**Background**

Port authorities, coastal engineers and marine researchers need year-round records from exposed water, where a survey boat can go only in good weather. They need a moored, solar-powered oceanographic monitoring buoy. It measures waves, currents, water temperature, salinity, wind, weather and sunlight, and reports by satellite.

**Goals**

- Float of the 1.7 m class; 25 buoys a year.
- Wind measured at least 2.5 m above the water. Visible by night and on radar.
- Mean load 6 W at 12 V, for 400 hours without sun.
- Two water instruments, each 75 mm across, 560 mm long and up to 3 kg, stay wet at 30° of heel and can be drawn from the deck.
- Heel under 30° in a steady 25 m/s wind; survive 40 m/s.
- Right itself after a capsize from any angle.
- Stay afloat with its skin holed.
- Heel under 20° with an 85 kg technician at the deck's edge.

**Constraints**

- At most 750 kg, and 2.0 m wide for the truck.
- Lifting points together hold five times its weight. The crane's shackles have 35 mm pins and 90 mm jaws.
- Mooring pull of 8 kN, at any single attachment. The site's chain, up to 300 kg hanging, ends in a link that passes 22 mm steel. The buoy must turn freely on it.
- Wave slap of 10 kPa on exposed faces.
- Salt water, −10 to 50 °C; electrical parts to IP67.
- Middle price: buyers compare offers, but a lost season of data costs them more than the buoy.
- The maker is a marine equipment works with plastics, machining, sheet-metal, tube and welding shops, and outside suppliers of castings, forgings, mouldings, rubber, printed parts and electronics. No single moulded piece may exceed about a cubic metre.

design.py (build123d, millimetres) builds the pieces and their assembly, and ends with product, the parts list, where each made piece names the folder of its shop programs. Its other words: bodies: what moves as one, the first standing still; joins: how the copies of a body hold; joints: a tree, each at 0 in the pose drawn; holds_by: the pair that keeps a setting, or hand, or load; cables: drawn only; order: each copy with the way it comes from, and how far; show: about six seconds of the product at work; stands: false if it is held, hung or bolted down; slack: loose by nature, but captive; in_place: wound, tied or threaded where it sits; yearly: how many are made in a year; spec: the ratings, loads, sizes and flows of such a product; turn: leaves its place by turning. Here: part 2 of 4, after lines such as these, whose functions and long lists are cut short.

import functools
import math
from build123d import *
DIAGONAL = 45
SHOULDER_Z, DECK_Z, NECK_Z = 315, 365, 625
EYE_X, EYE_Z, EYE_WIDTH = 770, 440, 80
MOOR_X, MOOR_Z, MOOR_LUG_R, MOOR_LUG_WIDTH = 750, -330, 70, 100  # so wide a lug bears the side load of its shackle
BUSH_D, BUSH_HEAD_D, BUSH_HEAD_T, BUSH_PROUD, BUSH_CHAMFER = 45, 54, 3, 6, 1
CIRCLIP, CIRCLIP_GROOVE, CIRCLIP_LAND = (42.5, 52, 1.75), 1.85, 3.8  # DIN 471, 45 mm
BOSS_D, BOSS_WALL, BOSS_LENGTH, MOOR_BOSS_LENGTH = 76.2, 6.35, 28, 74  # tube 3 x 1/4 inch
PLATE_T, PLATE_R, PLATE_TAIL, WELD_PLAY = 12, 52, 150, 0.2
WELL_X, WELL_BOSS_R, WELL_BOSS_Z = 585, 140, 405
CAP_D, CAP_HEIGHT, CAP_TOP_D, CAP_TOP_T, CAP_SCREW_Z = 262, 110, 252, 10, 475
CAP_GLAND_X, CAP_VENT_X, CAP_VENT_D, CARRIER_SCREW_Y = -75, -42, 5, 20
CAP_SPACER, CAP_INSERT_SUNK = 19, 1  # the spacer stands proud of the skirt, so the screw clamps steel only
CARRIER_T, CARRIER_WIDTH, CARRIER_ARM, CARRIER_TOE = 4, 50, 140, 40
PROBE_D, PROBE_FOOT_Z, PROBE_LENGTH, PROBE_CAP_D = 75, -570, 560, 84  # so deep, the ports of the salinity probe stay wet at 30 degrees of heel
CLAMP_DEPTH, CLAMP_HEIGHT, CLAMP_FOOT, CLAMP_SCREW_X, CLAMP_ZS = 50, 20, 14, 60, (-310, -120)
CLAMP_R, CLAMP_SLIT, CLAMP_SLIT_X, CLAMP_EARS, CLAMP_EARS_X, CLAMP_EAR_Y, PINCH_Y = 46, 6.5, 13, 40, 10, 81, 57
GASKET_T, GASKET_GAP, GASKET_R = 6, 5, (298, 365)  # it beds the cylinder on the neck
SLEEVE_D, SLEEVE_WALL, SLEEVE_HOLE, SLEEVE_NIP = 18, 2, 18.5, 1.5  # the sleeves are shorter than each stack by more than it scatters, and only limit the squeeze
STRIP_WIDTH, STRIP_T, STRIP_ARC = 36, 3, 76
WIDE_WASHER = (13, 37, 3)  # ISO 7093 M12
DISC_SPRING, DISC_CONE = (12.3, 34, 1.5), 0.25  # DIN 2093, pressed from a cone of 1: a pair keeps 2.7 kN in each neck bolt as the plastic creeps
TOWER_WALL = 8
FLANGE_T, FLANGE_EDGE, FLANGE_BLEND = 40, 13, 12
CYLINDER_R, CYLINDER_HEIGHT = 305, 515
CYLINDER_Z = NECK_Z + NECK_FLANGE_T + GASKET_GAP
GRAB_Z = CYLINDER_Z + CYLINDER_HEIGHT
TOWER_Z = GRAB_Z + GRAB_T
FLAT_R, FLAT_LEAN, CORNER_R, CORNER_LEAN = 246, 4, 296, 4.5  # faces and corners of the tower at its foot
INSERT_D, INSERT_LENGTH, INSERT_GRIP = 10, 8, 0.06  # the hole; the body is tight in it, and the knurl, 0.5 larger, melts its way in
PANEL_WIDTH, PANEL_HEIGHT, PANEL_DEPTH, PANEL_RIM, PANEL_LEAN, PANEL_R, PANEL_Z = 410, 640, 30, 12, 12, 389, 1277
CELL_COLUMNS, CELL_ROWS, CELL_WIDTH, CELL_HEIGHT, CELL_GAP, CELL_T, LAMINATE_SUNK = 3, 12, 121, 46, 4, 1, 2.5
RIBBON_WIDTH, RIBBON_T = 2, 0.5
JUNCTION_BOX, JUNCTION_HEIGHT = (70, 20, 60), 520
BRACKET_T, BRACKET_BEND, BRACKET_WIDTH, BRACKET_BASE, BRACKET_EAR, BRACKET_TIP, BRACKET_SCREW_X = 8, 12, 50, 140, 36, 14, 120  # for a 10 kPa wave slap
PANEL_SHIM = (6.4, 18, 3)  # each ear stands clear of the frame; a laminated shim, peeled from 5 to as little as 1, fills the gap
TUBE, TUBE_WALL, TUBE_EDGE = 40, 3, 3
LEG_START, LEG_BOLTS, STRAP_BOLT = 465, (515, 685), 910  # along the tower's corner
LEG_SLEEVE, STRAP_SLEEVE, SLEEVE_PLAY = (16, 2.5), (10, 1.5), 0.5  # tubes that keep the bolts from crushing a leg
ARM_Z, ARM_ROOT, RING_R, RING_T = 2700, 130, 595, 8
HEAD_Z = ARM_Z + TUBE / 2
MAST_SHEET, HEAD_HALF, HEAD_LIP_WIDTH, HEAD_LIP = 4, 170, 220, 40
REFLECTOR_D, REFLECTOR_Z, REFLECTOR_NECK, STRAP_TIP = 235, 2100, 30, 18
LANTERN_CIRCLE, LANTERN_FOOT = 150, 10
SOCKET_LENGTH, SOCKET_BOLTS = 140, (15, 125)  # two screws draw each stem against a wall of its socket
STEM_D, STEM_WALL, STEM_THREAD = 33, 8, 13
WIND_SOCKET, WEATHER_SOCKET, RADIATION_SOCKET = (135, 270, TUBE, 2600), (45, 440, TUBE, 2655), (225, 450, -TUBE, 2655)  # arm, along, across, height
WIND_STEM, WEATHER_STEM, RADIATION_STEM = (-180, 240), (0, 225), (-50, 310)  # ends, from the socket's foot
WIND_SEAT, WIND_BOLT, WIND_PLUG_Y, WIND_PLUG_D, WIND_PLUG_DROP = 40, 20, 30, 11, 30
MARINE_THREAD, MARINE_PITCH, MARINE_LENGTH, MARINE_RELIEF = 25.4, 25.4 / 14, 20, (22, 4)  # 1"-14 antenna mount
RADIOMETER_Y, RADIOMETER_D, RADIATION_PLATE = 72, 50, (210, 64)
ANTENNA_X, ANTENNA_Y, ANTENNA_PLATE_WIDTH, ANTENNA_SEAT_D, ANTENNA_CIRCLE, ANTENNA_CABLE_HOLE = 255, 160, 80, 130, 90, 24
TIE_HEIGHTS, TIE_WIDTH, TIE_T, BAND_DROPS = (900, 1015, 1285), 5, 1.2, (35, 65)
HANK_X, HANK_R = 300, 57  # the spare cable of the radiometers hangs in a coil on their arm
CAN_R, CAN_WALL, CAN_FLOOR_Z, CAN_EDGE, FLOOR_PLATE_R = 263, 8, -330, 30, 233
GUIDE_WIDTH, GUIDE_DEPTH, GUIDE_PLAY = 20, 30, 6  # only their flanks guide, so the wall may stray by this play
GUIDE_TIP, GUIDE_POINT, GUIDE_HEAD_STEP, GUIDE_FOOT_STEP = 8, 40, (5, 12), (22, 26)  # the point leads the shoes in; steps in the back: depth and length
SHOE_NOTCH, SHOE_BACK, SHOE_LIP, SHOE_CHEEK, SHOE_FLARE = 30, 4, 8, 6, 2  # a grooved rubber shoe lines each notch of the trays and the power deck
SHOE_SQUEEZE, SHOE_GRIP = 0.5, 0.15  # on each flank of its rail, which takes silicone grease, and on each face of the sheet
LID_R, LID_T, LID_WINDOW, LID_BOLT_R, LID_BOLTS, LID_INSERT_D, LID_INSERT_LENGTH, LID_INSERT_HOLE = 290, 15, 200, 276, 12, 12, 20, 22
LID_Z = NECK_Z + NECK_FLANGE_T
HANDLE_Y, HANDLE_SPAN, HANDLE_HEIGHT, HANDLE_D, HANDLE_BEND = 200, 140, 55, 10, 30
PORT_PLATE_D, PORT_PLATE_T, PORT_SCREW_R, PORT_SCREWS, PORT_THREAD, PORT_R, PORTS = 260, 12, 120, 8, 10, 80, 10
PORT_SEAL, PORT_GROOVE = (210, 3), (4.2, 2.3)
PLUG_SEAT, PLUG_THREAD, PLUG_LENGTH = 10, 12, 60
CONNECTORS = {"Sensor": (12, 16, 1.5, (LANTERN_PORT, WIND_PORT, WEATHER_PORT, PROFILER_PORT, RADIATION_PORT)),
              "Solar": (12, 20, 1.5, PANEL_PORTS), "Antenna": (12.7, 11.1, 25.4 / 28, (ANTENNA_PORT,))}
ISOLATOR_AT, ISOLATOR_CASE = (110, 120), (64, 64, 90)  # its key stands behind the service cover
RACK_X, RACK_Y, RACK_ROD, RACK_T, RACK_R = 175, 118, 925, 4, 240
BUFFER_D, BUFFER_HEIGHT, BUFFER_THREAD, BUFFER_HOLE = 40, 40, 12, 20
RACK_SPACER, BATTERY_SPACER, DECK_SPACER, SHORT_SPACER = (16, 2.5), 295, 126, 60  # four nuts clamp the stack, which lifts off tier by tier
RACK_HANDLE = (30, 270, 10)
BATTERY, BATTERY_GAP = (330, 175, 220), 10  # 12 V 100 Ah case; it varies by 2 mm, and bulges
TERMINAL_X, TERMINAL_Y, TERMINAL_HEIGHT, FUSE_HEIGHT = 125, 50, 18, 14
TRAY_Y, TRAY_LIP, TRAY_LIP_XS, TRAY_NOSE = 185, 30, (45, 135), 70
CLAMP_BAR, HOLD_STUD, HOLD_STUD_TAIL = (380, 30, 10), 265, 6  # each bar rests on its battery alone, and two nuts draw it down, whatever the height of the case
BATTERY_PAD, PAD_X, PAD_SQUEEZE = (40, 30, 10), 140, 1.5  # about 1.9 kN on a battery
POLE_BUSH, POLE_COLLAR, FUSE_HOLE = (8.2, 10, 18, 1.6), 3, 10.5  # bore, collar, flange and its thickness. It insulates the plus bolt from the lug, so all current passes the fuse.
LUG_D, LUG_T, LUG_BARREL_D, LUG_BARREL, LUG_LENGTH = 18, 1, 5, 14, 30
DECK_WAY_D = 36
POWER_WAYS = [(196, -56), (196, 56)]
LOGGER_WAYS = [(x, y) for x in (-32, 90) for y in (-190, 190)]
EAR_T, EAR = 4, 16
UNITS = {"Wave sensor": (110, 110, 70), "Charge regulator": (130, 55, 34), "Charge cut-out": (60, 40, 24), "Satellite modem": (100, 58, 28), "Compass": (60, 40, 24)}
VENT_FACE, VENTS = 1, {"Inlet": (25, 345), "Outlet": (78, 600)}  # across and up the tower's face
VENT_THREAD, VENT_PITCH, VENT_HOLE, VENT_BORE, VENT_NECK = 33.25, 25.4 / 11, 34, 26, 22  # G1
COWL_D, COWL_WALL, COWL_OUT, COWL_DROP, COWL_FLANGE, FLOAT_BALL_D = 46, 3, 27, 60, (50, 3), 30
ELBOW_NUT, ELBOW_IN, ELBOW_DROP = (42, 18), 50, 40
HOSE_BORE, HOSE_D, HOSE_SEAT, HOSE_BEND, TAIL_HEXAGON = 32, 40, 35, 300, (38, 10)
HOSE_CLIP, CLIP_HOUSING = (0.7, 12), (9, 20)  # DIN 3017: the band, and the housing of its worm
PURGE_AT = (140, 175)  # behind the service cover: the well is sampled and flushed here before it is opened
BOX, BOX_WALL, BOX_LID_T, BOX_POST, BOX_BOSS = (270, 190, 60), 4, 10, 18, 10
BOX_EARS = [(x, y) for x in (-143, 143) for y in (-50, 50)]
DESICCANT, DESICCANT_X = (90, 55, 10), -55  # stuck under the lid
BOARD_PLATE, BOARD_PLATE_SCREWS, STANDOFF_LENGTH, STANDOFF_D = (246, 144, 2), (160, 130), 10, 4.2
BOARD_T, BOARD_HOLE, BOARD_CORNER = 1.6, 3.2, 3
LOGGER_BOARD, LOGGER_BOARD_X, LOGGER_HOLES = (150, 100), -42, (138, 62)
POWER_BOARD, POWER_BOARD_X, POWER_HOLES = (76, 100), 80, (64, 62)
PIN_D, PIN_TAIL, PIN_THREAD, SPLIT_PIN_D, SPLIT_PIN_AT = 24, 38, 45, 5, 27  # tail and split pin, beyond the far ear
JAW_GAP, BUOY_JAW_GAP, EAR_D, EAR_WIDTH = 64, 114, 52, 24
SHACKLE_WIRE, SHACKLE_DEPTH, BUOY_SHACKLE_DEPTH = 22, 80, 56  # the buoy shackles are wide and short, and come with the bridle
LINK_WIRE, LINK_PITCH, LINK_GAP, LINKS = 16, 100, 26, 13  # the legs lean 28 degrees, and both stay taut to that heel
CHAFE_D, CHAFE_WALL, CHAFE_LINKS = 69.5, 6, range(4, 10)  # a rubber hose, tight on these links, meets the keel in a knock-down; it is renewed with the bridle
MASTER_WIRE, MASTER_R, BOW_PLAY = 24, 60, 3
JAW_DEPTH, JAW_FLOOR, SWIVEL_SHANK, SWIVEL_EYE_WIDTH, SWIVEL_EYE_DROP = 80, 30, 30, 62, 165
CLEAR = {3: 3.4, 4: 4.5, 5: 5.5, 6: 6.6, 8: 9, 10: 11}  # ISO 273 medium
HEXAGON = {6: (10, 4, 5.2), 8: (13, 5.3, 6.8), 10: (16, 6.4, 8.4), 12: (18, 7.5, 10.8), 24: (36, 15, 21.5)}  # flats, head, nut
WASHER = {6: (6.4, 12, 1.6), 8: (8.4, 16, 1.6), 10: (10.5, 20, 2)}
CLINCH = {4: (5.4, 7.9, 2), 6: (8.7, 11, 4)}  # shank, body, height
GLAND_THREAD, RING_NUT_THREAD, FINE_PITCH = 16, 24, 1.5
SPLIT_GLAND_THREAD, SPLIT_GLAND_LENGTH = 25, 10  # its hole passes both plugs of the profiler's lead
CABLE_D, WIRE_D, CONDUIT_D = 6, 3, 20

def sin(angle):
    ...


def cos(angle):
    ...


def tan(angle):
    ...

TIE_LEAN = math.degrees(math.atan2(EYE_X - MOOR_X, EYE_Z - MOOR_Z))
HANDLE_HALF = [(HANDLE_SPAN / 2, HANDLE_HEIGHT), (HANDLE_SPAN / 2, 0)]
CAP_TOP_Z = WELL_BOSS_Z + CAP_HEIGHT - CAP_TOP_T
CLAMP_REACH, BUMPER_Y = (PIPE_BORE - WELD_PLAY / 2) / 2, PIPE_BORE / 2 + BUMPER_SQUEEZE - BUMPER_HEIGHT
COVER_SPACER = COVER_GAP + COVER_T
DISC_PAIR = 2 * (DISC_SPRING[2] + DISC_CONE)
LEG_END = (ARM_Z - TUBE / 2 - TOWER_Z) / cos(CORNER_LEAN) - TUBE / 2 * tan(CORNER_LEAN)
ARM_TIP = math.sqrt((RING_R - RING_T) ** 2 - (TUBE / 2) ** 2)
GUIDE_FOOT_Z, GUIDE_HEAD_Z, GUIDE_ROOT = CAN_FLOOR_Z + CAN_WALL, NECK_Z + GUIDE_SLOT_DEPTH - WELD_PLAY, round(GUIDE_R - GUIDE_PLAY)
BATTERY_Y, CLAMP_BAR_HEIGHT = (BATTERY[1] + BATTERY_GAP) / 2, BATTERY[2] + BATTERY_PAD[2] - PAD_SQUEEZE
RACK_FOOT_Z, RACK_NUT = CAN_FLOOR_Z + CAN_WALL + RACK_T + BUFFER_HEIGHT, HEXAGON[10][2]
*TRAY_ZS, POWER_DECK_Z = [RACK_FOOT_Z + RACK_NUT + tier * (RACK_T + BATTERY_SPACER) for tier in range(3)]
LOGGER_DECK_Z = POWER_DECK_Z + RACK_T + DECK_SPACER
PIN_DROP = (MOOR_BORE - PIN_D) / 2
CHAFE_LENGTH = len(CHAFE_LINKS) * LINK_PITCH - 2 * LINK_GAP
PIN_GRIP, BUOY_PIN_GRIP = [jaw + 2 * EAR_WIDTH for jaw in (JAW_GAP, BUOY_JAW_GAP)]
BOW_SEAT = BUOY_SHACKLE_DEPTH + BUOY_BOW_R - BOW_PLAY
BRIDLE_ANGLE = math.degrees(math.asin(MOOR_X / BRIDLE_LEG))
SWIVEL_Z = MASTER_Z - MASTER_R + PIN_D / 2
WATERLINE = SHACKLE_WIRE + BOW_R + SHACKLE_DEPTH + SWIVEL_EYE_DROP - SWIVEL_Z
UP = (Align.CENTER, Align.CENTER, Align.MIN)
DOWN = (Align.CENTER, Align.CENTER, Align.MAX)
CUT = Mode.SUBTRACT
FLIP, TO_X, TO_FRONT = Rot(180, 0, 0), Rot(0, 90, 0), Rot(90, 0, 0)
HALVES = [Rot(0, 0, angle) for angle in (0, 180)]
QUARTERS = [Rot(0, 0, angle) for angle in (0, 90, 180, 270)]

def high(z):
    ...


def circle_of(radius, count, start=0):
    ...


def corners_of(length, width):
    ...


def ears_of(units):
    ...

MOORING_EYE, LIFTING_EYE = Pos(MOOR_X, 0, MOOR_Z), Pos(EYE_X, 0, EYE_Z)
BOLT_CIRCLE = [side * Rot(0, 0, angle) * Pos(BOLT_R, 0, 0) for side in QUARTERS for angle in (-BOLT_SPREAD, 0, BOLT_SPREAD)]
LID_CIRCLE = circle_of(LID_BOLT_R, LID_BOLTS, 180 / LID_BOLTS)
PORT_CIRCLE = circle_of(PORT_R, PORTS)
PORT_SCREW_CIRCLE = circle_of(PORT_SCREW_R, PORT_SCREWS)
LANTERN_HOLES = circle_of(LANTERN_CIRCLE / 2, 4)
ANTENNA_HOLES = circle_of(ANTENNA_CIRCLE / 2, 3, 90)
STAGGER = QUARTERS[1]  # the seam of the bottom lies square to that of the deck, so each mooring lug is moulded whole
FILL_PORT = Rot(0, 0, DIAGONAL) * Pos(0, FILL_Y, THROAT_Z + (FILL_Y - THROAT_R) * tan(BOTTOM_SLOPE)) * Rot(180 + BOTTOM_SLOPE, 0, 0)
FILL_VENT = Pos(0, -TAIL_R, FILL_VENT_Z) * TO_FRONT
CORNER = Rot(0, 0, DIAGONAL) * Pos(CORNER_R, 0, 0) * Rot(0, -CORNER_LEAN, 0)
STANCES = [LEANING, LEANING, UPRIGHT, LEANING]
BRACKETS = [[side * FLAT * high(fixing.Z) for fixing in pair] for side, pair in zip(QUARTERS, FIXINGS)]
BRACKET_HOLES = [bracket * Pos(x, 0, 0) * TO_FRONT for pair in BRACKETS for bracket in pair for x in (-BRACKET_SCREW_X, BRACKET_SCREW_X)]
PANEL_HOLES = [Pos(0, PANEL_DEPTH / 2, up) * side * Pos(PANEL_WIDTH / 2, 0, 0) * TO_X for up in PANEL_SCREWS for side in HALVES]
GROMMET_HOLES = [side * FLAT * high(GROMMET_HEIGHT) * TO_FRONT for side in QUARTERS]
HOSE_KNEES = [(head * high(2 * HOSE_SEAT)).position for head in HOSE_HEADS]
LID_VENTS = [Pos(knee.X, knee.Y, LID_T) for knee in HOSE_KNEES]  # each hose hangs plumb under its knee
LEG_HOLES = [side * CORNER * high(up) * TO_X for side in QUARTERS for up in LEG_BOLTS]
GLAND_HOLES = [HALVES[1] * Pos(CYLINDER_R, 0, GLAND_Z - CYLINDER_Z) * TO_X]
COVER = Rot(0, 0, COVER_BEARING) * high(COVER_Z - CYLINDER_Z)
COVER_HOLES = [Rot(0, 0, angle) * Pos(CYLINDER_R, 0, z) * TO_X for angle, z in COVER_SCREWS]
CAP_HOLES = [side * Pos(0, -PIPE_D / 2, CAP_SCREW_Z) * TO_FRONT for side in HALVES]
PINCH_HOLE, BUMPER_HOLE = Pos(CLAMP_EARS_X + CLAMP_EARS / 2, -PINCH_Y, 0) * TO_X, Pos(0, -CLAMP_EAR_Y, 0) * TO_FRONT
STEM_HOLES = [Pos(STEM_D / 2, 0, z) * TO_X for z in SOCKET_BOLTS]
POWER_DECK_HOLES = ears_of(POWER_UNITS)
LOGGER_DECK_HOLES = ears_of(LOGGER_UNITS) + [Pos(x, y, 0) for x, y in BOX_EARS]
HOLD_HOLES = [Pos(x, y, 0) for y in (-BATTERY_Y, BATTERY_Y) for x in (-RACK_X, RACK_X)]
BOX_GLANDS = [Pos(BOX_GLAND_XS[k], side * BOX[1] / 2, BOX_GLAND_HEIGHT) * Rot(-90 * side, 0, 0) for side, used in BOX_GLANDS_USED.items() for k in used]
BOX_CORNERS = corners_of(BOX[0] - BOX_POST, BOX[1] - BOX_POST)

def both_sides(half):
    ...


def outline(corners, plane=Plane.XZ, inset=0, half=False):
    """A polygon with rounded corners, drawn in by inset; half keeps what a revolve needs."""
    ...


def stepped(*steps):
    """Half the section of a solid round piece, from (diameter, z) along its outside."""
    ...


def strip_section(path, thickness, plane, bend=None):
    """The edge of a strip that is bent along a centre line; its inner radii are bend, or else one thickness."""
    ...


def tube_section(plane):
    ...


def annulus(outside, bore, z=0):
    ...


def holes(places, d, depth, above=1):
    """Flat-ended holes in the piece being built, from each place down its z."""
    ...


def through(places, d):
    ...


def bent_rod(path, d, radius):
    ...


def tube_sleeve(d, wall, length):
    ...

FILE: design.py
def make_solar_panel():
    with BuildPart() as panel:
        Box(PANEL_WIDTH, PANEL_DEPTH, PANEL_HEIGHT, align=(Align.CENTER, Align.MIN, Align.MIN))
        for y, side in ((LAMINATE_SUNK, Align.MAX), (LAMINATE_SUNK + 4, Align.MIN)):
            with Locations((0, y, PANEL_HEIGHT / 2)):
                Box(PANEL_WIDTH - 2 * PANEL_RIM, PANEL_DEPTH, PANEL_HEIGHT - 2 * PANEL_RIM, align=(Align.CENTER, side, Align.CENTER), mode=CUT)
        with Locations((0, PANEL_DEPTH / 2, JUNCTION_HEIGHT)):
            Box(*JUNCTION_BOX, align=UP)
        holes(PANEL_HOLES, 6, PANEL_RIM + 1)
    return panel.part


def make_solar_cells():
    """The module's string of 36 cells, joined by their ribbons."""
    across, up = CELL_WIDTH + CELL_GAP, CELL_HEIGHT + CELL_GAP
    laminate = Plane(Pos(0, LAMINATE_SUNK, PANEL_HEIGHT / 2) * TO_FRONT)
    with BuildPart() as cells:
        with BuildSketch(laminate):
            with GridLocations(across, up, CELL_COLUMNS, CELL_ROWS):
                Rectangle(CELL_WIDTH, CELL_HEIGHT)
        extrude(amount=CELL_T)
        with BuildSketch(laminate):
            with GridLocations(across / 2, 0, 2 * CELL_COLUMNS, 1):
                Rectangle(RIBBON_WIDTH, up * CELL_ROWS)
            with Locations((0, up * CELL_ROWS / 2)):
                Rectangle(across * (CELL_COLUMNS - 0.5) + RIBBON_WIDTH, RIBBON_WIDTH)
        extrude(amount=CELL_T + RIBBON_T)
    return cells.part


# Mast

def make_mast_leg():
    with BuildPart() as leg:
        extrude(tube_section(Plane.XY.offset(LEG_START)), amount=LEG_END - LEG_START + TUBE)
        split(bisect_by=Plane(high(LEG_END) * Rot(0, CORNER_LEAN, 0)), keep=Keep.BOTTOM)
        through([high(up) * TO_X for up in LEG_BOLTS], CLEAR[10])
        through([high(STRAP_BOLT) * TO_X], CLEAR[6])
        holes([Pos(TUBE / 2, 0, up) * TO_X for up in LEG_BOLTS], LEG_SLEEVE[0] + SLEEVE_PLAY, TUBE / 2)
        holes([Pos(TUBE / 2, 0, STRAP_BOLT) * TO_X], STRAP_SLEEVE[0] + SLEEVE_PLAY, TUBE / 2)
    return leg.part


def make_leg_sleeve():
    return tube_sleeve(*LEG_SLEEVE, TUBE - TUBE_WALL)


def make_strap_sleeve():
    return tube_sleeve(*STRAP_SLEEVE, TUBE - TUBE_WALL)


def make_mast_arm():
    with BuildPart() as arm:
        extrude(tube_section(Plane.YZ.offset(ARM_ROOT)), amount=ARM_TIP - ARM_ROOT)
    return arm.part


def make_sensor_ring():
    with BuildPart() as ring:
        extrude(annulus(2 * RING_R, 2 * (RING_R - RING_T)), amount=TUBE / 2, both=True)
    return ring.part


def make_head_plate():
    lip, flat = HEAD_HALF - MAST_SHEET / 2, HEAD_HALF - 3 * MAST_SHEET
    channel, edge = both_sides([(lip, MAST_SHEET / 2), (lip, -HEAD_LIP)]), HEAD_LIP_WIDTH / 2
    with BuildPart() as plate:
        extrude(outline(both_sides([(edge + 20, -flat), (flat, -edge - 20), (flat, edge + 20), (edge + 20, flat)]), Plane.XY), amount=MAST_SHEET, dir=(0, 0, 1))
        for plane in (Plane.XZ, Plane.YZ):
            extrude(strip_section(channel, MAST_SHEET, plane), amount=edge, both=True)
        through(LANTERN_HOLES, CLINCH[6][0])
        Hole(CLEAR[10] / 2)
    return plate.part


def make_reflector_strap():
    inner = Rot(0, 0, -DIAGONAL) * high(TOWER_Z - REFLECTOR_Z) * CORNER * Pos(-MAST_SHEET / 2, 0, 0)
    tip = (inner * high(STRAP_BOLT + STRAP_TIP)).position
    heel = tip.X + (tip.Z + MAST_SHEET / 2) * tan(CORNER_LEAN)
    with BuildPart() as strap:
        extrude(strip_section(both_sides([(heel, -MAST_SHEET / 2), (tip.X, tip.Z)]), MAST_SHEET, Plane.XZ), amount=TUBE / 2, both=True)
        holes([side * inner * high(STRAP_BOLT) * TO_X for side in HALVES], CLEAR[6], MAST_SHEET, above=MAST_SHEET)
        Hole(CLEAR[10] / 2)
    return strap.part


def make_stem_socket():
    with BuildPart() as socket:
        extrude(tube_section(Plane.XY), amount=SOCKET_LENGTH)
        holes([Pos(TUBE / 2, 0, z) * TO_X for z in SOCKET_BOLTS], CLEAR[6], 2 * TUBE_WALL)
    return socket.part


def pipe_stem(ends):
    with BuildPart() as stem:
        extrude(annulus(STEM_D, STEM_D - 2 * STEM_WALL, ends[0]), amount=ends[1] - ends[0])
        holes(STEM_HOLES, 6, STEM_THREAD)
    return stem.part


def make_wind_stem():
    with BuildPart() as stem:
        add(pipe_stem(WIND_STEM))
        through([high(WIND_STEM[1] - WIND_BOLT) * TO_X], CLEAR[6])
    return stem.part


def make_radiation_stem():
    return pipe_stem(RADIATION_STEM)


def make_weather_stem():
    seat, (relief_d, relief) = WEATHER_STEM[1], MARINE_RELIEF
    with BuildPart() as stem:
        revolve(stepped((STEM_D, 0), (STEM_D, SOCKET_LENGTH), (MARINE_THREAD, SOCKET_LENGTH + 4), (MARINE_THREAD, seat - relief), (relief_d, seat - relief),
                        (relief_d, seat), (MARINE_THREAD, seat), (MARINE_THREAD, seat + MARINE_LENGTH - 1.5), (MARINE_THREAD - 3, seat + MARINE_LENGTH)))
        holes(STEM_HOLES, 6, STEM_THREAD)
    return stem.part


def make_radiation_plate():
    with BuildPart() as plate:
        with BuildSketch():
            SlotOverall(*RADIATION_PLATE, rotation=90)
        extrude(amount=MAST_SHEET)
        through(circle_of(RADIOMETER_Y, 2, 90), RING_NUT_THREAD + 0.5)
    return plate.part


def make_antenna_plate():
    with BuildPart() as plate:
        with BuildSketch():
            Circle(ANTENNA_SEAT_D / 2)
            Rectangle(ANTENNA_PLATE_WIDTH, ANTENNA_Y + TUBE / 4, align=(Align.CENTER, Align.MAX))
        extrude(amount=MAST_SHEET)
        through(ANTENNA_HOLES, CLEAR[6])
        Hole(ANTENNA_CABLE_HOLE / 2)
    return plate.part


def make_radar_reflector():
    top = HEAD_Z - REFLECTOR_Z
    with BuildPart() as reflector:
        revolve(stepped((REFLECTOR_D, 0, 8), (REFLECTOR_D, top - REFLECTOR_NECK, 20), (50, top - REFLECTOR_NECK), (50, top)))
        holes([FLIP, high(top)], 10, 25)
    return reflector.part


def make_lantern():
    with BuildPart() as lantern:
        revolve(stepped((170, 0), (170, LANTERN_FOOT), (128, LANTERN_FOOT), (128, 85), (120, 88), (120, 150), (126, 152), (126, 172, 10), (8, 182), (3, 225)))
        holes([FLIP], 40, 15)
        through(LANTERN_HOLES, CLEAR[6])
    return lantern.part


def make_wind_sensor_base():
    with BuildPart() as base:
        revolve(stepped((45, -WIND_SEAT), (45, 0), (72, 8), (72, 62)))
        with Locations((0, WIND_PLUG_Y, 0)):
            Cylinder(WIND_PLUG_D / 2, 2 * WIND_PLUG_DROP)
        holes([high(-WIND_SEAT) * FLIP], 34, WIND_SEAT)
        through([high(-WIND_BOLT) * TO_X], CLEAR[6])
    return base.part


def make_wind_sensor():
    with BuildPart() as head:
        revolve(stepped((76, 62), (76, 160), (92, 170), (92, 178), (30, 186)))
        with Locations(*[place * high(175) for place in circle_of(38, 4)]):
            Cylinder(4, 40, align=UP)
        revolve(stepped((100, 212), (100, 222), (40, 228)))
    return head.part


def make_weather_station():
    with BuildPart() as station:
        revolve(stepped((44, 0), (74, 18, 10), (74, 105), (66, 112), (48, 112), (48, 120), (64, 120), (60, 175, 12)))
        holes([FLIP], MARINE_THREAD, MARINE_LENGTH)
    return station.part


def make_radiometer():
    with BuildPart() as radiometer:
        revolve(stepped((14, -110), (14, -98), (RADIOMETER_D, -98), (RADIOMETER_D, 0), (RING_NUT_THREAD, 0), (RING_NUT_THREAD, 14), (16, 14), (16, 21, 6)))
    return radiometer.part


def make_ring_nut():
    with BuildPart() as nut:
        extrude(annulus(38, RING_NUT_THREAD), amount=7)
    return nut.part


def make_satellite_antenna():
    with BuildPart() as antenna:
        revolve(stepped((120, 0), (120, 18), (72, 32), (72, 78), (115, 86), (115, 178, 16)))
        holes([place * FLIP for place in ANTENNA_HOLES], 6, 15)
    return antenna.part


def make_cable_tie():
    with BuildPart() as tie:
        inside = both_sides([(TUBE / 2, TUBE / 2, TUBE_EDGE), (TUBE / 2, -TUBE / 2, TUBE_EDGE), (CABLE_D + 2, -TUBE / 2 - 2 * CABLE_D - 3, TUBE_EDGE)])
        extrude(outline(inside, Plane.XY, inset=-TIE_T), amount=TIE_WIDTH, dir=(0, 0, 1))
        extrude(outline(inside, Plane.XY), amount=TIE_WIDTH, dir=(0, 0, 1), mode=CUT)
    return tie.part


# Battery well and rack

def battery_well_body(top_z, inset=0):
    with BuildPart() as body:
        revolve(outline(both_sides([(CAN_R, CAN_FLOOR_Z, CAN_EDGE), (CAN_R, top_z)]), inset=inset, half=True))
    return body.part


def make_battery_well():
    with BuildPart() as well:
        add(battery_well_body(NECK_Z))
        add(battery_well_body(NECK_Z + 2 * CAN_WALL, CAN_WALL), mode=CUT)
    return well.part


def make_floor_plate():
    """It spreads the weight of the rack over the foam under the well."""
    with BuildPart() as plate:
        Cylinder(FLOOR_PLATE_R, RACK_T, align=UP)
        guide_notches(GUIDE_WIDTH + 2 * WELD_PLAY, GUIDE_ROOT)
    return plate.part


def make_guide_rail():
    """Its face lies on x = 0. The foot is trimmed to the depth of its own well."""
    flank = [(GUIDE_WIDTH / 2, GUIDE_FOOT_Z), (GUIDE_WIDTH / 2, GUIDE_HEAD_Z - GUIDE_POINT), (GUIDE_TIP / 2, GUIDE_HEAD_Z)]
    with BuildPart() as rail:
        extrude(outline(both_sides(flank), Plane.YZ), amount=GUIDE_DEPTH, dir=(1, 0, 0))
        for z, (depth, length) in ((GUIDE_FOOT_Z, GUIDE_FOOT_STEP), (GUIDE_HEAD_Z, GUIDE_HEAD_STEP)):
            with Locations((GUIDE_DEPTH, 0, z)):
                Box(2 * depth, 2 * GUIDE_WIDTH, 2 * length, mode=CUT)
    return rail.part


def make_guide_shoe():
    """The root of its slot lies on x = 0, and the middle of the sheet on z = 0."""
    jaw, half, reach = GUIDE_WIDTH / 2 - SHOE_SQUEEZE, RACK_T / 2 + SHOE_CHEEK, RACK_R - GUIDE_ROOT
    slot = both_sides([(jaw + SHOE_FLARE, -half), (jaw, SHOE_FLARE - half), (jaw, half - SHOE_FLARE), (jaw + SHOE_FLARE, half)])
    inward = (Align.MAX, Align.CENTER, Align.CENTER)
    with BuildPart() as shoe:
        with Locations((reach, 0, 0)):
            for height, mode in ((2 * half, Mode.ADD), (RACK_T - 2 * SHOE_GRIP, CUT)):
                Box(reach + SHOE_BACK + SHOE_LIP, SHOE_NOTCH + 2 * SHOE_LIP, height, align=inward, mode=mode)
            Box(reach + SHOE_BACK, SHOE_NOTCH, RACK_T, align=inward)
        extrude(outline(slot, Plane.YZ), amount=reach, dir=(1, 0, 0), mode=CUT)
    return shoe.part


def make_well_lid():
    with BuildPart() as lid:
        extrude(annulus(2 * LID_R, LID_WINDOW), amount=LID_T)
        through(LID_CIRCLE, CLEAR[8])
        through([ISOLATOR_AT], RING_NUT_THREAD + 0.5)
        through(LID_VENTS, VENT_THREAD)
        through([PURGE_AT], GLAND_THREAD)
        holes([high(LID_T) * place for place in PORT_SCREW_CIRCLE], 5, PORT_THREAD)
    return lid.part


def make_lid_handle():
    return bent_rod(both_sides(HANDLE_HALF), HANDLE_D, HANDLE_BEND)


def make_connector_plate():
    with BuildPart() as plate:
        extrude(annulus(PORT_PLATE_D, GLAND_THREAD), amount=PORT_PLATE_T)
        extrude(annulus(PORT_SEAL[0] + 2 * PORT_GROOVE[0], PORT_SEAL[0]), amount=PORT_GROOVE[1], mode=CUT)
        for thread, _, _, ports in CONNECTORS.values():
            through([PORT_CIRCLE[port] for port in ports], thread)
        through(PORT_SCREW_CIRCLE, CLEAR[5])
    return plate.part


def hex_fitting(section, flats, height, bore=0):
    with BuildPart() as fitting:
        revolve(section)
        with BuildSketch():
            RegularPolygon(flats / 2, 6, major_radius=False)
        extrude(amount=height)
        if bore:
            Hole(bore / 2)
    return fitting.part


def make_lid_socket(kind):
    thread, coupling, *_ = CONNECTORS[kind]
    return hex_fitting(stepped((thread, -PORT_PLATE_T), (thread, 0), (coupling, 0), (coupling, PLUG_SEAT + PLUG_THREAD)), round(coupling) + 5, PLUG_SEAT)


def make_cable_plug(kind):
    coupling = CONNECTORS[kind][1]
    with BuildPart() as plug:
        revolve(stepped((coupling + 6, 0), (coupling + 6, 28), (coupling, 30), (9, PLUG_LENGTH)))
        holes([FLIP], coupling, PLUG_THREAD + 3)
    return plug.part


def make_relief_vent():
    return hex_fitting(stepped((GLAND_THREAD, -PORT_PLATE_T), (GLAND_THREAD, 12), (24, 12), (24, 22), (18, 25)), 22, 8)


def make_purge_valve():
    return hex_fitting(stepped((GLAND_THREAD, -LID_T), (GLAND_THREAD, 12), (10, 14), (10, 24), (14, 24), (14, 38, 2)), 22, 8)


def make_hose_tail():
    tip = TAIL_HEXAGON[1] + HOSE_SEAT  # its barbs are drawn plain
    return hex_fitting(stepped((VENT_THREAD, -LID_T), (VENT_THREAD, 0), (HOSE_BORE, 0), (HOSE_BORE, tip - 4), (HOSE_BORE - 2, tip)), *TAIL_HEXAGON, bore=VENT_BORE)


def make_vent_head():
    """A cowl with its mouth down; the float lies on a bar under its seat, and is drawn as part of it"""
    upright, room = high(COWL_OUT) * TO_FRONT.inverse(), COWL_D - 2 * COWL_WALL
    with BuildPart() as head:
        with Locations(high(-VENT_NECK)):
            Cylinder(VENT_THREAD / 2, VENT_NECK + COWL_OUT, align=UP)
        Cylinder(COWL_FLANGE[0] / 2, COWL_FLANGE[1], align=UP)
        revolve(upright * stepped((COWL_D, -COWL_DROP), (COWL_D, COWL_D / 2, 5)), Axis(upright))
        revolve(upright * stepped((room, -COWL_DROP), (room, -22), (VENT_BORE + 1, -16), (VENT_BORE + 1, 15)), Axis(upright), mode=CUT)
        holes([high(COWL_OUT)], VENT_BORE, VENT_NECK + COWL_OUT, above=0)
        with Locations(upright * high(COWL_WALL - COWL_DROP)):
            Box(room + COWL_WALL, COWL_WALL, 2 * COWL_WALL)
        with Locations(upright * high(COWL_WALL + FLOAT_BALL_D / 2 - COWL_DROP)):
            Sphere(FLOAT_BALL_D / 2)
    return head.part


def make_vent_elbow():
    with BuildPart() as elbow:
        with BuildLine(Plane.YZ):
            FilletPolyline((0, -VENT_NECK - 1), (0, -ELBOW_IN), (-ELBOW_DROP - HOSE_SEAT, -ELBOW_IN), radius=HOSE_D / 2)
        sweep(annulus(HOSE_BORE, VENT_BORE, -VENT_NECK - 1))
        with BuildSketch(Plane.XY.offset(-TOWER_WALL)):
            RegularPolygon(ELBOW_NUT[0] / 2, 6, major_radius=False)
            Circle(VENT_BORE / 2, mode=CUT)
        extrude(amount=-ELBOW_NUT[1])
        holes([high(0)], VENT_THREAD, VENT_NECK + 1)
    return elbow.part


def make_vent_hose(kind):
    """It stands on its tail in the lid, and bends to the lean of the tower's face."""
    knee = HOSE_KNEES[list(VENTS).index(kind)].Z - LID_Z - LID_T - TAIL_HEXAGON[1]
    with BuildPart() as hose:
        with BuildLine(Plane.YZ):
            FilletPolyline((0, 0), (0, knee), (2 * HOSE_SEAT * sin(FLAT_LEAN), knee + 2 * HOSE_SEAT * cos(FLAT_LEAN)), radius=HOSE_BEND)
        sweep(annulus(HOSE_D, HOSE_BORE))
    return hose.part


def make_hose_clip():
    band, width = HOSE_CLIP
    with BuildPart() as clip:
        extrude(annulus(HOSE_D + 2 * band, HOSE_D), amount=width / 2, both=True)
        with Locations(((HOSE_D + band) / 2, 0, 0)):
            Box(*CLIP_HOUSING, width, align=(Align.MIN, Align.CENTER, Align.CENTER))
    return clip.part


def make_gland():
    return hex_fitting(stepped((GLAND_THREAD, -8), (GLAND_THREAD, 3.5), (15.2, 3.5), (15.2, 5.5), (21.2, 5.5), (21.2, 19), (15.2, 25)), 19, 3.5, bore=CABLE_D + 1)


def make_split_gland():
    thread = SPLIT_GLAND_THREAD
    return hex_fitting(stepped((thread, -SPLIT_GLAND_LENGTH), (thread, 0), (28, 0), (28, 18), (20, 22)), 32, 10, bore=CABLE_D)  # its halves and insert are drawn as one


def guide_notches(width=SHOE_NOTCH, root=GUIDE_ROOT - SHOE_BACK):
    with Locations(*circle_of(root, 4)):
        Box(RACK_R, width, 4 * RACK_T, align=(Align.MIN, Align.CENTER, Align.CENTER), mode=CUT)


def make_battery_tray():
    lip, (near, far) = TRAY_Y + RACK_T / 2, TRAY_LIP_XS
    with BuildPart() as tray:
        with BuildSketch():
            Rectangle(2 * CAN_R, 2 * (TRAY_Y - 2 * RACK_T))
            Rectangle(TRAY_NOSE, 2 * CAN_R)
            Circle(RACK_R, mode=Mode.INTERSECT)
        extrude(amount=RACK_T)
        for x in (-far, near):
            extrude(strip_section(both_sides([(lip, RACK_T / 2), (lip, TRAY_LIP)]), RACK_T, Plane.YZ.offset(x)), amount=far - near, dir=(1, 0, 0))
        through(corners_of(2 * RACK_X, 2 * RACK_Y), CLEAR[10])
        through(HOLD_HOLES, CLINCH[6][0])
        through(POWER_WAYS, DECK_WAY_D)
        guide_notches()
    return tray.part


def make_clamp_bar():
    with BuildPart() as bar:
        Box(*CLAMP_BAR, align=UP)
        through(circle_of(RACK_X, 2), CLEAR[6])
    return bar.part


def make_battery_pad():
    with BuildPart() as pad:
        Box(*BATTERY_PAD, align=UP)
    return pad.part


def make_battery_spacer():
    return tube_sleeve(*RACK_SPACER, BATTERY_SPACER)


def make_deck_spacer():
    return tube_sleeve(*RACK_SPACER, DECK_SPACER)


def make_short_spacer():
    return tube_sleeve(*RACK_SPACER, SHORT_SPACER)


def make_rack_handle():
    """A sling under each of the two hoists the loaded rack."""
    with BuildPart() as bar:
        Box(*RACK_HANDLE, align=UP)
        through(circle_of(RACK_Y, 2, 90), CLEAR[10])
    return bar.part


def make_pole_bush():
    bore, collar, flange, thickness = POLE_BUSH
    with BuildPart() as bush:
        revolve(stepped((collar, -POLE_COLLAR), (collar, 0), (flange, 0), (flange, thickness)))
        Hole(bore / 2)
    return bush.part


def make_cable_lug(hole):
    with BuildPart() as lug:
        with BuildSketch():
            Circle(LUG_D / 2)
            Rectangle(LUG_LENGTH - LUG_BARREL / 2, LUG_D / 3, align=(Align.MIN, Align.CENTER))
            Circle(hole / 2, mode=CUT)
        extrude(amount=LUG_T)
        with Locations(Pos(LUG_LENGTH, 0, (LUG_BARREL_D + LUG_T) / 2) * TO_X):
            Cylinder(LUG_BARREL_D / 2, LUG_BARREL, align=DOWN)
    return lug.part


def rack_deck(nuts, ways):
    with BuildPart() as deck:
        Cylinder(RACK_R, RACK_T, align=UP)
        guide_notches()
        through(corners_of(2 * RACK_X, 2 * RACK_Y), CLEAR[10])
        through(nuts, CLINCH[4][0])
        through(ways, DECK_WAY_D)
    return deck.part


def make_power_deck():
    return rack_deck(POWER_DECK_HOLES, POWER_WAYS)


def make_logger_deck():
    return rack_deck(LOGGER_DECK_HOLES, LOGGER_WAYS)


def make_rack_buffer():
    with BuildPart() as buffer:
        Cylinder(BUFFER_D / 2, BUFFER_HEIGHT, align=UP)
        holes([FLIP], 10, BUFFER_HOLE)
    return buffer.part

def make_battery():
    terminals = [Pos(x, TERMINAL_Y, BATTERY[2] + TERMINAL_HEIGHT) for x in (-TERMINAL_X, TERMINAL_X)]
    with BuildPart() as battery:
        with BuildSketch():
            RectangleRounded(*BATTERY[:2], 10)
        extrude(amount=BATTERY[2])
        with Locations(*terminals):
            Cylinder(11, TERMINAL_HEIGHT, align=DOWN)
        holes(terminals, 8, 16)
    return battery.part


def make_battery_fuse():
    with BuildPart() as fuse:
        Box(22, 22, FUSE_HEIGHT, align=UP)
        Hole(FUSE_HOLE / 2)
    return fuse.part


def make_unit(name):
    """A cased unit with a mounting ear at each end."""
    length, width, height = UNITS[name]
    with BuildPart() as unit:
        Box(length, width, height, align=UP)
        chamfer(unit.edges().filter_by(Axis.Z), 3)
        Box(length + 2 * EAR, width / 2, EAR_T, align=UP)
        through(ears_of([(name, 0, 0, 0)]), CLEAR[4])
    return unit.part


def make_main_isolator():
    with BuildPart() as isolator:
        Box(*ISOLATOR_CASE, align=DOWN)
        chamfer(isolator.edges().filter_by(Axis.Z), 3)
        Cylinder(RING_NUT_THREAD / 2, LID_T + 10, align=UP)
        Box(20, 6, LID_T + 35, align=UP)
    return isolator.part


def make_electronics_box():
    with BuildPart() as box:
        with BuildSketch():
            RectangleRounded(*BOX[:2], 6)
        extrude(amount=BOX[2])
        with BuildSketch(Plane.XY.offset(BOX_WALL)):
            Rectangle(BOX[0] - 2 * BOX_WALL, BOX[1] - 2 * BOX_WALL)
            with Locations(*BOX_CORNERS):
                Rectangle(BOX_POST, BOX_POST, mode=CUT)
        extrude(amount=BOX[2], mode=CUT)
        with Locations(*BOX_EARS):
            Box(EAR, EAR, EAR_T, align=UP)
        with Locations(*corners_of(*BOARD_PLATE_SCREWS)):
            Cylinder(5, BOX_BOSS, align=UP)
        through(BOX_EARS, CLEAR[4])
        holes([high(BOX_BOSS) * place for place in corners_of(*BOARD_PLATE_SCREWS)], 3, 8)
        holes([high(BOX[2]) * place for place in BOX_CORNERS], 4, 14)
        holes(BOX_GLANDS, GLAND_THREAD, BOX_WALL + 1)
    return box.part


def make_box_lid():
    with BuildPart() as lid:
        with BuildSketch():
            RectangleRounded(*BOX[:2], 6)
        extrude(amount=BOX_LID_T)
        Box(BOX[0] - 2 * BOX_POST, BOX[1] - 2 * BOX_POST, BOX_LID_T - BOX_WALL, align=UP, mode=CUT)
        through(BOX_CORNERS, CLEAR[4])
    return lid.part


def make_desiccant_cartridge():
    with BuildPart() as cartridge:
        Box(*DESICCANT, align=DOWN)
        chamfer(cartridge.edges().filter_by(Axis.Z), 3)
    return cartridge.part


def board_holes():
    return [Pos(x, 0, 0) * place for x, pattern in ((LOGGER_BOARD_X, LOGGER_HOLES), (POWER_BOARD_X, POWER_HOLES)) for place in corners_of(*pattern)]


def make_board_plate():
    with BuildPart() as plate:
        with BuildSketch():
            RectangleRounded(*BOARD_PLATE[:2], BOARD_CORNER)
        extrude(amount=BOARD_PLATE[2])
        through(corners_of(*BOARD_PLATE_SCREWS), CLEAR[3])
        through(board_holes(), STANDOFF_D)
    return plate.part


def bare_board(size, pattern):
    with BuildPart() as board:
        with BuildSketch():
            RectangleRounded(*size, BOARD_CORNER)
        extrude(amount=BOARD_T)
        through(corners_of(*pattern), BOARD_HOLE)
    return board.part


def make_logger_board():
    return bare_board(LOGGER_BOARD, LOGGER_HOLES)


def make_power_board():
    return bare_board(POWER_BOARD, POWER_HOLES)


# Mooring

def pin_ears(jaw=JAW_GAP):
    """The two ears of a shackle or jaw, bored for the pin."""
    with Locations(*[side * Pos(jaw / 2, 0, 0) * TO_X for side in HALVES]):
        Cylinder(EAR_D / 2, EAR_WIDTH, align=UP)
    through([TO_X], PIN_D + 0.5)


def make_shackle(jaw, depth):
    radius = (jaw + EAR_WIDTH) / 2
    with BuildPart() as shackle:
        with BuildLine(Plane.XZ):
            Line((radius, 0), (radius, -depth))
            CenterArc((0, -depth), radius, 0, -180)
            Line((-radius, -depth), (-radius, 0))
        with BuildSketch():
            with Locations((radius, 0)):
                Circle(SHACKLE_WIRE / 2)
        sweep()
        pin_ears(jaw)
    return shackle.part


def make_mooring_pin(grip):
    with BuildPart() as pin:
        add(make_hex_bolt(PIN_D, grip + PIN_TAIL))
        through([high(-grip - SPLIT_PIN_AT) * TO_FRONT], SPLIT_PIN_D)
    return pin.part


def make_split_pin():
    with BuildPart() as pin:  # its legs are drawn closed
        Cylinder(SPLIT_PIN_D / 2, PIN_D + 16, align=DOWN)
        with Locations(high(4) * TO_X):
            Cylinder(6, SPLIT_PIN_D + 0.5)
            Hole(2.5)
    return pin.part


def make_chain_link():
    with BuildPart() as link:
        with BuildSketch(Plane.XZ, mode=Mode.PRIVATE) as middle:
            SlotOverall(LINK_PITCH + LINK_WIRE, LINK_GAP + LINK_WIRE, rotation=90)
        path = middle.sketch.wire()
        with BuildSketch(Plane(path @ 0, z_dir=path % 0)):
            Circle(LINK_WIRE / 2 - 0.01)
        sweep(path=path)
    return link.part


def make_chafe_sleeve():
    return tube_sleeve(CHAFE_D, CHAFE_WALL, CHAFE_LENGTH)


def make_bridle_ring():
    with BuildPart() as ring:
        Torus(MASTER_R + MASTER_WIRE / 2, MASTER_WIRE / 2, rotation=(90, 0, 0))
    return ring.part


def make_swivel_jaw():
    inside, outside = JAW_GAP / 2, JAW_GAP / 2 + EAR_WIDTH
    with BuildPart() as jaw:
        extrude(outline(both_sides([(outside, -JAW_DEPTH - JAW_FLOOR, 28), (outside, 0), (inside, 0), (inside, -JAW_DEPTH, 6)])), amount=EAR_D / 2 - 2, both=True)
        pin_ears()
        Hole(SWIVEL_SHANK / 2 + 0.1)
    return jaw.part


def make_swivel_eye():
    seat, under, crown = -JAW_DEPTH, -JAW_DEPTH - JAW_FLOOR - 0.5, PIN_D / 2 + 2 - SWIVEL_EYE_DROP
    with BuildPart() as eye:
        revolve(stepped((36, crown), (46, under), (SWIVEL_SHANK, under), (SWIVEL_SHANK, seat), (46, seat), (46, seat + 20)))
        with Locations(high(-SWIVEL_EYE_DROP) * TO_X):
            Cylinder(EAR_D / 2, SWIVEL_EYE_WIDTH)
            Hole(PIN_D / 2 + 0.25)
    return eye.part


# Standard parts

def hexagon(d, height):
    """A hexagon with chamfered corners, standing on z = 0."""
    flats = HEXAGON[d][0]
    with BuildPart() as head:
        with BuildSketch():
            RegularPolygon(flats / 2, 6, major_radius=False)
        extrude(amount=height)
        revolve(stepped((0.96 * flats, 0), (1.2 * flats, 0.08 * flats), (1.2 * flats, height - 0.08 * flats), (0.96 * flats, height)), mode=Mode.INTERSECT)
    return head.part


def shank(d, length):
    return (d - 1.2, -length), (d, 0.6 - length)


def make_hex_bolt(d, length):
    with BuildPart() as bolt:
        revolve(stepped(*shank(d, length), (d, 0)))
        add(hexagon(d, HEXAGON[d][1]))
    return bolt.part


def make_nut(d, locking=False):
    flats, _, height = HEXAGON[d]
    with BuildPart() as nut:
        add(hexagon(d, height))
        if locking:
            revolve(stepped((0.94 * flats, height), (0.8 * flats, height + 0.3 * d)))
        Hole(d / 2)
    return nut.part


def socket_screw(section, top, key):
    with BuildPart() as screw:
        revolve(section)
        with BuildSketch(Plane.XY.offset(top)):
            RegularPolygon(key / 2, 6, major_radius=False)
        extrude(amount=-0.55 * key, mode=CUT)
    return screw.part


def make_cap_screw(d, length):
    return socket_screw(stepped(*shank(d, length), (d, 0), (1.5 * d + 1, 0), (1.5 * d + 1, 0.9 * d), (1.35 * d + 0.9, d)), d, 0.8 * d)


def make_button_screw(d, length):
    return socket_screw(stepped(*shank(d, length), (d, 0), (1.75 * d, 0), (1.75 * d, 0.1 * d), (1.4 * d, 0.36 * d), (0.85 * d, 0.55 * d)), 0.55 * d, 2 * d / 3)


def make_countersunk_screw(d, length):
    return socket_screw(stepped(*shank(d, length), (d, -0.62 * d), (2.24 * d, 0)), 0, 2 * d / 3)


def make_ring(bore, outside, height):
    """A washer, spacer or standoff."""
    with BuildPart() as ring:
        extrude(annulus(outside, bore), amount=height)
    return ring.part


def make_disc_springs():
    """Two, rim to rim, drawn as one"""
    bore, rim, thickness = DISC_SPRING[0] / 2, DISC_SPRING[1] / 2, DISC_SPRING[2]
    lower = [(bore, thickness), (bore, 0), (bore + 2, 0), (rim, DISC_CONE)]
    with BuildPart() as pair:
        revolve(outline([(rim - 2, DISC_PAIR / 2), *lower, *[(r, DISC_PAIR - z) for r, z in reversed(lower)]]))
    return pair.part


def make_circlip():
    bore, outside, thickness = CIRCLIP
    with BuildPart() as clip:
        with BuildSketch():
            Circle(outside / 2)
            with Locations((outside / 2, 0)):
                RectangleRounded(6, 16, 2)
                Rectangle(outside, 3, mode=CUT)
            Circle(bore / 2, mode=CUT)
            with Locations(*[(outside / 2 - 1, y) for y in (-5, 5)]):
                Circle(1.25, mode=CUT)
        extrude(amount=thickness)
    return clip.part


def make_insert(d, hole, length):
    outside = hole + INSERT_GRIP
    with BuildPart() as insert:
        revolve(stepped(*shank(outside, length), (outside, 0)))
        Hole(d / 2)
    return insert.part


def make_flanged_insert(d, hole, flange):
    outside, flange_d, back = hole + INSERT_GRIP, flange[0], -TOWER_WALL - flange[1]
    with BuildPart() as insert:
        revolve(stepped((flange_d, back), (flange_d, -TOWER_WALL), (outside, -TOWER_WALL), (outside, -0.3), (outside - 0.6, 0)))
        Hole(d / 2)
    return insert.part


def make_threaded_rod(d, length):
    with BuildPart() as rod:
        revolve(stepped(*shank(d, length), (d, 0)))
    return rod.part


def make_clinch_nut(d):
    neck, body, height = CLINCH[d]
    with BuildPart() as nut:
        revolve(stepped((neck, -0.9), (neck, 0), (body, 0), (body, height)))
        Hole(d / 2)
    return nut.part


def make_o_ring(bore, cord):
    with BuildPart() as ring:
        Torus((bore + cord) / 2, cord / 2)
    return ring.part


# Where the copies lie

AFLOAT = high(WATERLINE)
HULL = AFLOAT * Rot(0, 0, DIAGONAL)
CYLINDER, TOWER, HEAD = AFLOAT * high(CYLINDER_Z), AFLOAT * high(TOWER_Z), AFLOAT * high(HEAD_Z)
WELLS = [AFLOAT * side * Pos(WELL_X, 0, 0) for side in HALVES]
LEGS = [TOWER * side * CORNER * Pos(TUBE / 2, 0, 0) for side in QUARTERS]
PANELS = [TOWER * side * stance for side, stance in zip(QUARTERS, STANCES)]
WIND, WEATHER, RADIATION = STEMS = [AFLOAT * Rot(0, 0, arm) * Pos(*at) for arm, *at in (WIND_SOCKET, WEATHER_SOCKET, RADIATION_SOCKET)]
RADIOMETERS = [RADIATION * Pos(0, y, RADIATION_STEM[1]) for y in (-RADIOMETER_Y, RADIOMETER_Y)]
HANK = HULL * HALVES[1] * Pos(HANK_X, 0, ARM_Z)
ANTENNA = HULL * Pos(ANTENNA_X, ANTENNA_Y, HEAD_Z)
CROSS_BOLTS = [(WIND * Pos(22.5, 0, WIND_STEM[1] - WIND_BOLT) * TO_X, 45),  # under the head, and the grip
               *[(leg * Pos(TUBE / 2, 0, STRAP_BOLT) * TO_X, TUBE + MAST_SHEET) for leg in LEGS[1::2]]]
CLAMPS = [well * high(z) for well in WELLS for z in CLAMP_ZS]
PINCH_SCREWS = [clamp * PINCH_HOLE for clamp in CLAMPS]
CLAMP_SCREWS = [well * Pos(x, CLAMP_DEPTH - CLAMP_FOOT, z) * TO_FRONT for well in WELLS for z in CLAMP_ZS for x in (-CLAMP_SCREW_X, CLAMP_SCREW_X)]
CARRIER_SCREWS = [well * Pos(0, y, CAP_TOP_Z + CAP_TOP_T) for well in WELLS for y in (-CARRIER_SCREW_Y, CARRIER_SCREW_Y)]
HOSE_FEET = [AFLOAT * high(LID_Z + TAIL_HEXAGON[1]) * place for place in LID_VENTS]
RODS = [AFLOAT * place for place in corners_of(2 * RACK_X, 2 * RACK_Y)]
ROD_TOP_Z = RACK_FOOT_Z - BUFFER_THREAD + RACK_ROD
BATTERIES = [AFLOAT * Pos(0, y, z + RACK_T) for z in TRAY_ZS for y in (-BATTERY_Y, BATTERY_Y)]
PLUS, MINUS = [[battery * Pos(x, TERMINAL_Y, BATTERY[2] + TERMINAL_HEIGHT) for battery in BATTERIES] for x in (TERMINAL_X, -TERMINAL_X)]
HOLD_DOWNS = [AFLOAT * high(z) * place for z in TRAY_ZS for place in HOLD_HOLES]
POWER_DECK, LOGGER_DECK = AFLOAT * high(POWER_DECK_Z), AFLOAT * high(LOGGER_DECK_Z)
DECK_HOLES = [POWER_DECK * place for place in POWER_DECK_HOLES] + [LOGGER_DECK * place for place in LOGGER_DECK_HOLES]
CASE = LOGGER_DECK * high(RACK_T)
BOARDS = CASE * high(BOX_BOSS + STANDOFF_LENGTH)
LEG_LINES = [HULL * side * MOORING_EYE * Rot(0, BRIDLE_ANGLE, 0) * high(-PIN_DROP) for side in HALVES]
SHACKLES = [line * QUARTERS[1] for line in LEG_LINES]  # each pin lies square to the bridle, so its shackle swings into line
BRIDLE_LEGS = [line * high(-BOW_SEAT - MASTER_R) for line in LEG_LINES]
SWIVEL = HULL * high(SWIVEL_Z)
RIDING_SHACKLE = SWIVEL * high(-SWIVEL_EYE_DROP)  # the riding chain and the sinker belong to the site
BUOY_PINS = [place * Pos(BUOY_PIN_GRIP / 2, 0, 0) * TO_X for place in SHACKLES]
PINS = [place * Pos(PIN_GRIP / 2, 0, 0) * TO_X for place in (SWIVEL * QUARTERS[1], RIDING_SHACKLE)]
PIN_TAILS = [pin * high(-grip) for pins, grip in ((BUOY_PINS, BUOY_PIN_GRIP), (PINS, PIN_GRIP)) for pin in pins]
JOINT_FACES = ((NECK_Z, CYLINDER_Z + FLANGE_T), (GRAB_Z - FLANGE_T, TOWER_Z + FLANGE_T))  # under and over each bolted joint

ALONG_TIE = Rot(0, TIE_LEAN, 0)
TIE_FEET = [side * MOORING_EYE * ALONG_TIE for side in HALVES]
EYE_PLATES = [side * LIFTING_EYE * ALONG_TIE * FLIP * TO_FRONT for side in HALVES]
TIES = {
    "Tie rod": TIE_FEET,
    "Mooring boss": [foot * TO_FRONT * high(-MOOR_BOSS_LENGTH / 2) for foot in TIE_FEET],
    "Eye plate": EYE_PLATES,
    "Eye boss": [plate * high(-BOSS_LENGTH / 2) for plate in EYE_PLATES],
}
MOORING_EYES, LIFTING_EYES = [[HULL * side * eye * TO_FRONT for side in HALVES] for eye in (MOORING_EYE, LIFTING_EYE)]
BOTTOM_HALVES = [HULL * side * STAGGER.inverse() for side in HALVES]

AT = {
    **{name: [HULL * place for place in places] for name, places in TIES.items()},
    "Mooring sleeve": MOORING_EYES,
    "Mooring bush": MOORING_EYES,
    "Lifting sleeve": LIFTING_EYES,
    "Lifting bush": LIFTING_EYES,
    "Bush circlip": [eye * high(CIRCLIP_LAND - BUSH_PROUD - width / 2) for eyes, width in ((MOORING_EYES, MOOR_LUG_WIDTH), (LIFTING_EYES, EYE_WIDTH)) for eye in eyes],
    "Deck half": [HULL * side for side in HALVES],
    "Bottom half": BOTTOM_HALVES,
    "Keel": [HULL],
    "Ballast": [HULL],
    "Foam core": [HULL],
    "Fill plug": [*[half * FILL_PORT for half in BOTTOM_HALVES], HULL * FILL_VENT],
    "Neck flange": [AFLOAT * high(NECK_Z)],

    "Well pipe": WELLS,
    "Pipe insert": [well * place * high(-CAP_INSERT_SUNK) for well in WELLS for place in CAP_HOLES],
    "Cap spacer": [well * place * high(-CAP_INSERT_SUNK) for well in WELLS for place in CAP_HOLES],
    "Cap skirt": [well * high(WELL_BOSS_Z) for well in WELLS],
    "Cap top": [well * high(CAP_TOP_Z) for well in WELLS],
    "Cap screw": [well * place * high(CAP_SPACER - CAP_INSERT_SUNK) for well in WELLS for place in CAP_HOLES],
    "Cap gland": [well * Pos(CAP_GLAND_X, 0, CAP_TOP_Z) * FLIP for well in WELLS],
    "Sensor carrier": WELLS,
    "Carrier screw": CARRIER_SCREWS,
    "Carrier nut": [screw * high(-CAP_TOP_T - CARRIER_T) * FLIP for screw in CARRIER_SCREWS],
    "Sensor clamp": CLAMPS,
    "Clamp bumper": [clamp * Pos(0, -BUMPER_Y, 0) * TO_FRONT for clamp in CLAMPS],
    "Bumper nut": [clamp * BUMPER_HOLE for clamp in CLAMPS],
    "Clamp screw": CLAMP_SCREWS,
    "Clamp nut": [screw * high(-CLAMP_FOOT - CARRIER_T) * FLIP for screw in CLAMP_SCREWS],
    "Pinch screw": PINCH_SCREWS,
    "Pinch nut": [screw * high(-CLAMP_EARS) * FLIP for screw in PINCH_SCREWS],
    "Current profiler": [WELLS[1] * high(PROBE_FOOT_Z)],
    "Salinity probe": [WELLS[0] * high(PROBE_FOOT_Z)],

    "Flange gasket": [AFLOAT * high(LID_Z - (GASKET_T - GASKET_GAP) / 2)],
    "Lower cylinder": [CYLINDER],
    "Cylinder core": [CYLINDER, CYLINDER * high(CYLINDER_HEIGHT) * FLIP],
    "Grab ring": [AFLOAT * high(GRAB_Z)],
    "Tower": [TOWER],
    "Tower core": [TOWER],
    "Short sleeve": [AFLOAT * high(JOINT_FACES[0][0] + SLEEVE_NIP / 2) * place for place in BOLT_CIRCLE],
    "Long sleeve": [AFLOAT * high(JOINT_FACES[1][0] + SLEEVE_NIP / 2) * place for place in BOLT_CIRCLE],  # the flanges are drawn before they give
    "Backing strip": [AFLOAT * high(JOINT_FACES[0][1]) * side for side in QUARTERS],
    "Clamp ring": [AFLOAT * high(JOINT_FACES[1][1])],
    "Neck bolt": [AFLOAT * high(JOINT_FACES[0][1] + STRIP_T) * place for place in BOLT_CIRCLE],
    "Tower bolt": [AFLOAT * high(JOINT_FACES[1][1] + STRIP_T) * place for place in BOLT_CIRCLE],
    "Flange washer": [AFLOAT * high(under) * place * FLIP for under, _ in JOINT_FACES for place in BOLT_CIRCLE],
    "Disc spring": [AFLOAT * high(NECK_Z - WIDE_WASHER[2]) * place * FLIP for place in BOLT_CIRCLE],
    "Flange nut": [AFLOAT * high(under - WIDE_WASHER[2]) * place * FLIP for under in (NECK_Z - DISC_PAIR, JOINT_FACES[1][0]) for place in BOLT_CIRCLE],
    "Tower gland": [CYLINDER * place for place in GLAND_HOLES],
    "Cover insert": [CYLINDER * COVER * place for place in COVER_HOLES],
    "Cover gasket": [CYLINDER * COVER],
    "Service cover": [CYLINDER * COVER],
    "Cover spacer": [CYLINDER * COVER * place for place in COVER_HOLES],
    "Cover washer": [CYLINDER * COVER * place * high(COVER_SPACER) for place in COVER_HOLES],
    "Cover screw": [CYLINDER * COVER * place * high(COVER_SPACER + WASHER[6][2]) for place in COVER_HOLES],
    "Grommet": [TOWER * place for place in GROMMET_HOLES],

    "Bracket insert": [TOWER * place for place in BRACKET_HOLES],
    "Lower bracket": [TOWER * BRACKETS[face][0] for face in (0, 1, 3)],
    "Upper bracket": [TOWER * BRACKETS[face][1] for face in (0, 1, 3)],
    "Back bracket": [TOWER * bracket for bracket in BRACKETS[2]],
    "Bracket screw": [TOWER * place * high(BRACKET_T) for place in BRACKET_HOLES],
    "Solar panel": PANELS,
    "Solar cells": PANELS,
    "Panel shim": [panel * place for panel in PANELS for place in PANEL_HOLES],
    "Panel screw": [panel * place * high(PANEL_SHIM[2] + BRACKET_T) for panel in PANELS for place in PANEL_HOLES],

    "Mast leg": LEGS,
    "Leg insert": [TOWER * place for place in LEG_HOLES],
    "Leg sleeve": [TOWER * place * high(TUBE_WALL) for place in LEG_HOLES],
    "Strap sleeve": [leg * Pos(TUBE_WALL - TUBE / 2, 0, STRAP_BOLT) * TO_X for leg in LEGS[1::2]],
    "Leg washer": [TOWER * place * high(TUBE) for place in LEG_HOLES],
    "Leg bolt": [TOWER * place * high(TUBE + WASHER[10][2]) for place in LEG_HOLES],
    "Mast arm": [HULL * high(ARM_Z) * side for side in QUARTERS],
    "Sensor ring": [HULL * high(ARM_Z)],
    "Head plate": [HEAD],
    "Radar reflector": [AFLOAT * high(REFLECTOR_Z)],
    "Reflector strap": [HULL * QUARTERS[1] * high(REFLECTOR_Z)],
    "Reflector bolt": [HEAD * high(MAST_SHEET), AFLOAT * high(REFLECTOR_Z - MAST_SHEET) * FLIP],
    "Lantern": [HEAD * high(MAST_SHEET)],
    "Lantern nut": [HEAD * place * FLIP for place in LANTERN_HOLES],
    "Lantern screw": [HEAD * place * high(MAST_SHEET + LANTERN_FOOT) for place in LANTERN_HOLES],
    "Stem socket": [stem * Pos(STEM_D / 2 + TUBE_WALL - TUBE / 2, 0, 0) for stem in STEMS],
    "Stem screw": [stem * place * high(TUBE_WALL) for stem in STEMS for place in STEM_HOLES],
    "Wind stem": [WIND],
    "Wind sensor base": [WIND * high(WIND_STEM[1])],
    "Wind sensor": [WIND * high(WIND_STEM[1])],
    "Weather stem": [WEATHER],
    "Weather station": [WEATHER * high(WEATHER_STEM[1])],
    "Radiation stem": [RADIATION],
    "Radiation plate": [RADIATION * high(RADIATION_STEM[1])],
    "Radiometer": RADIOMETERS,
    "Radiometer nut": [place * high(MAST_SHEET) for place in RADIOMETERS],
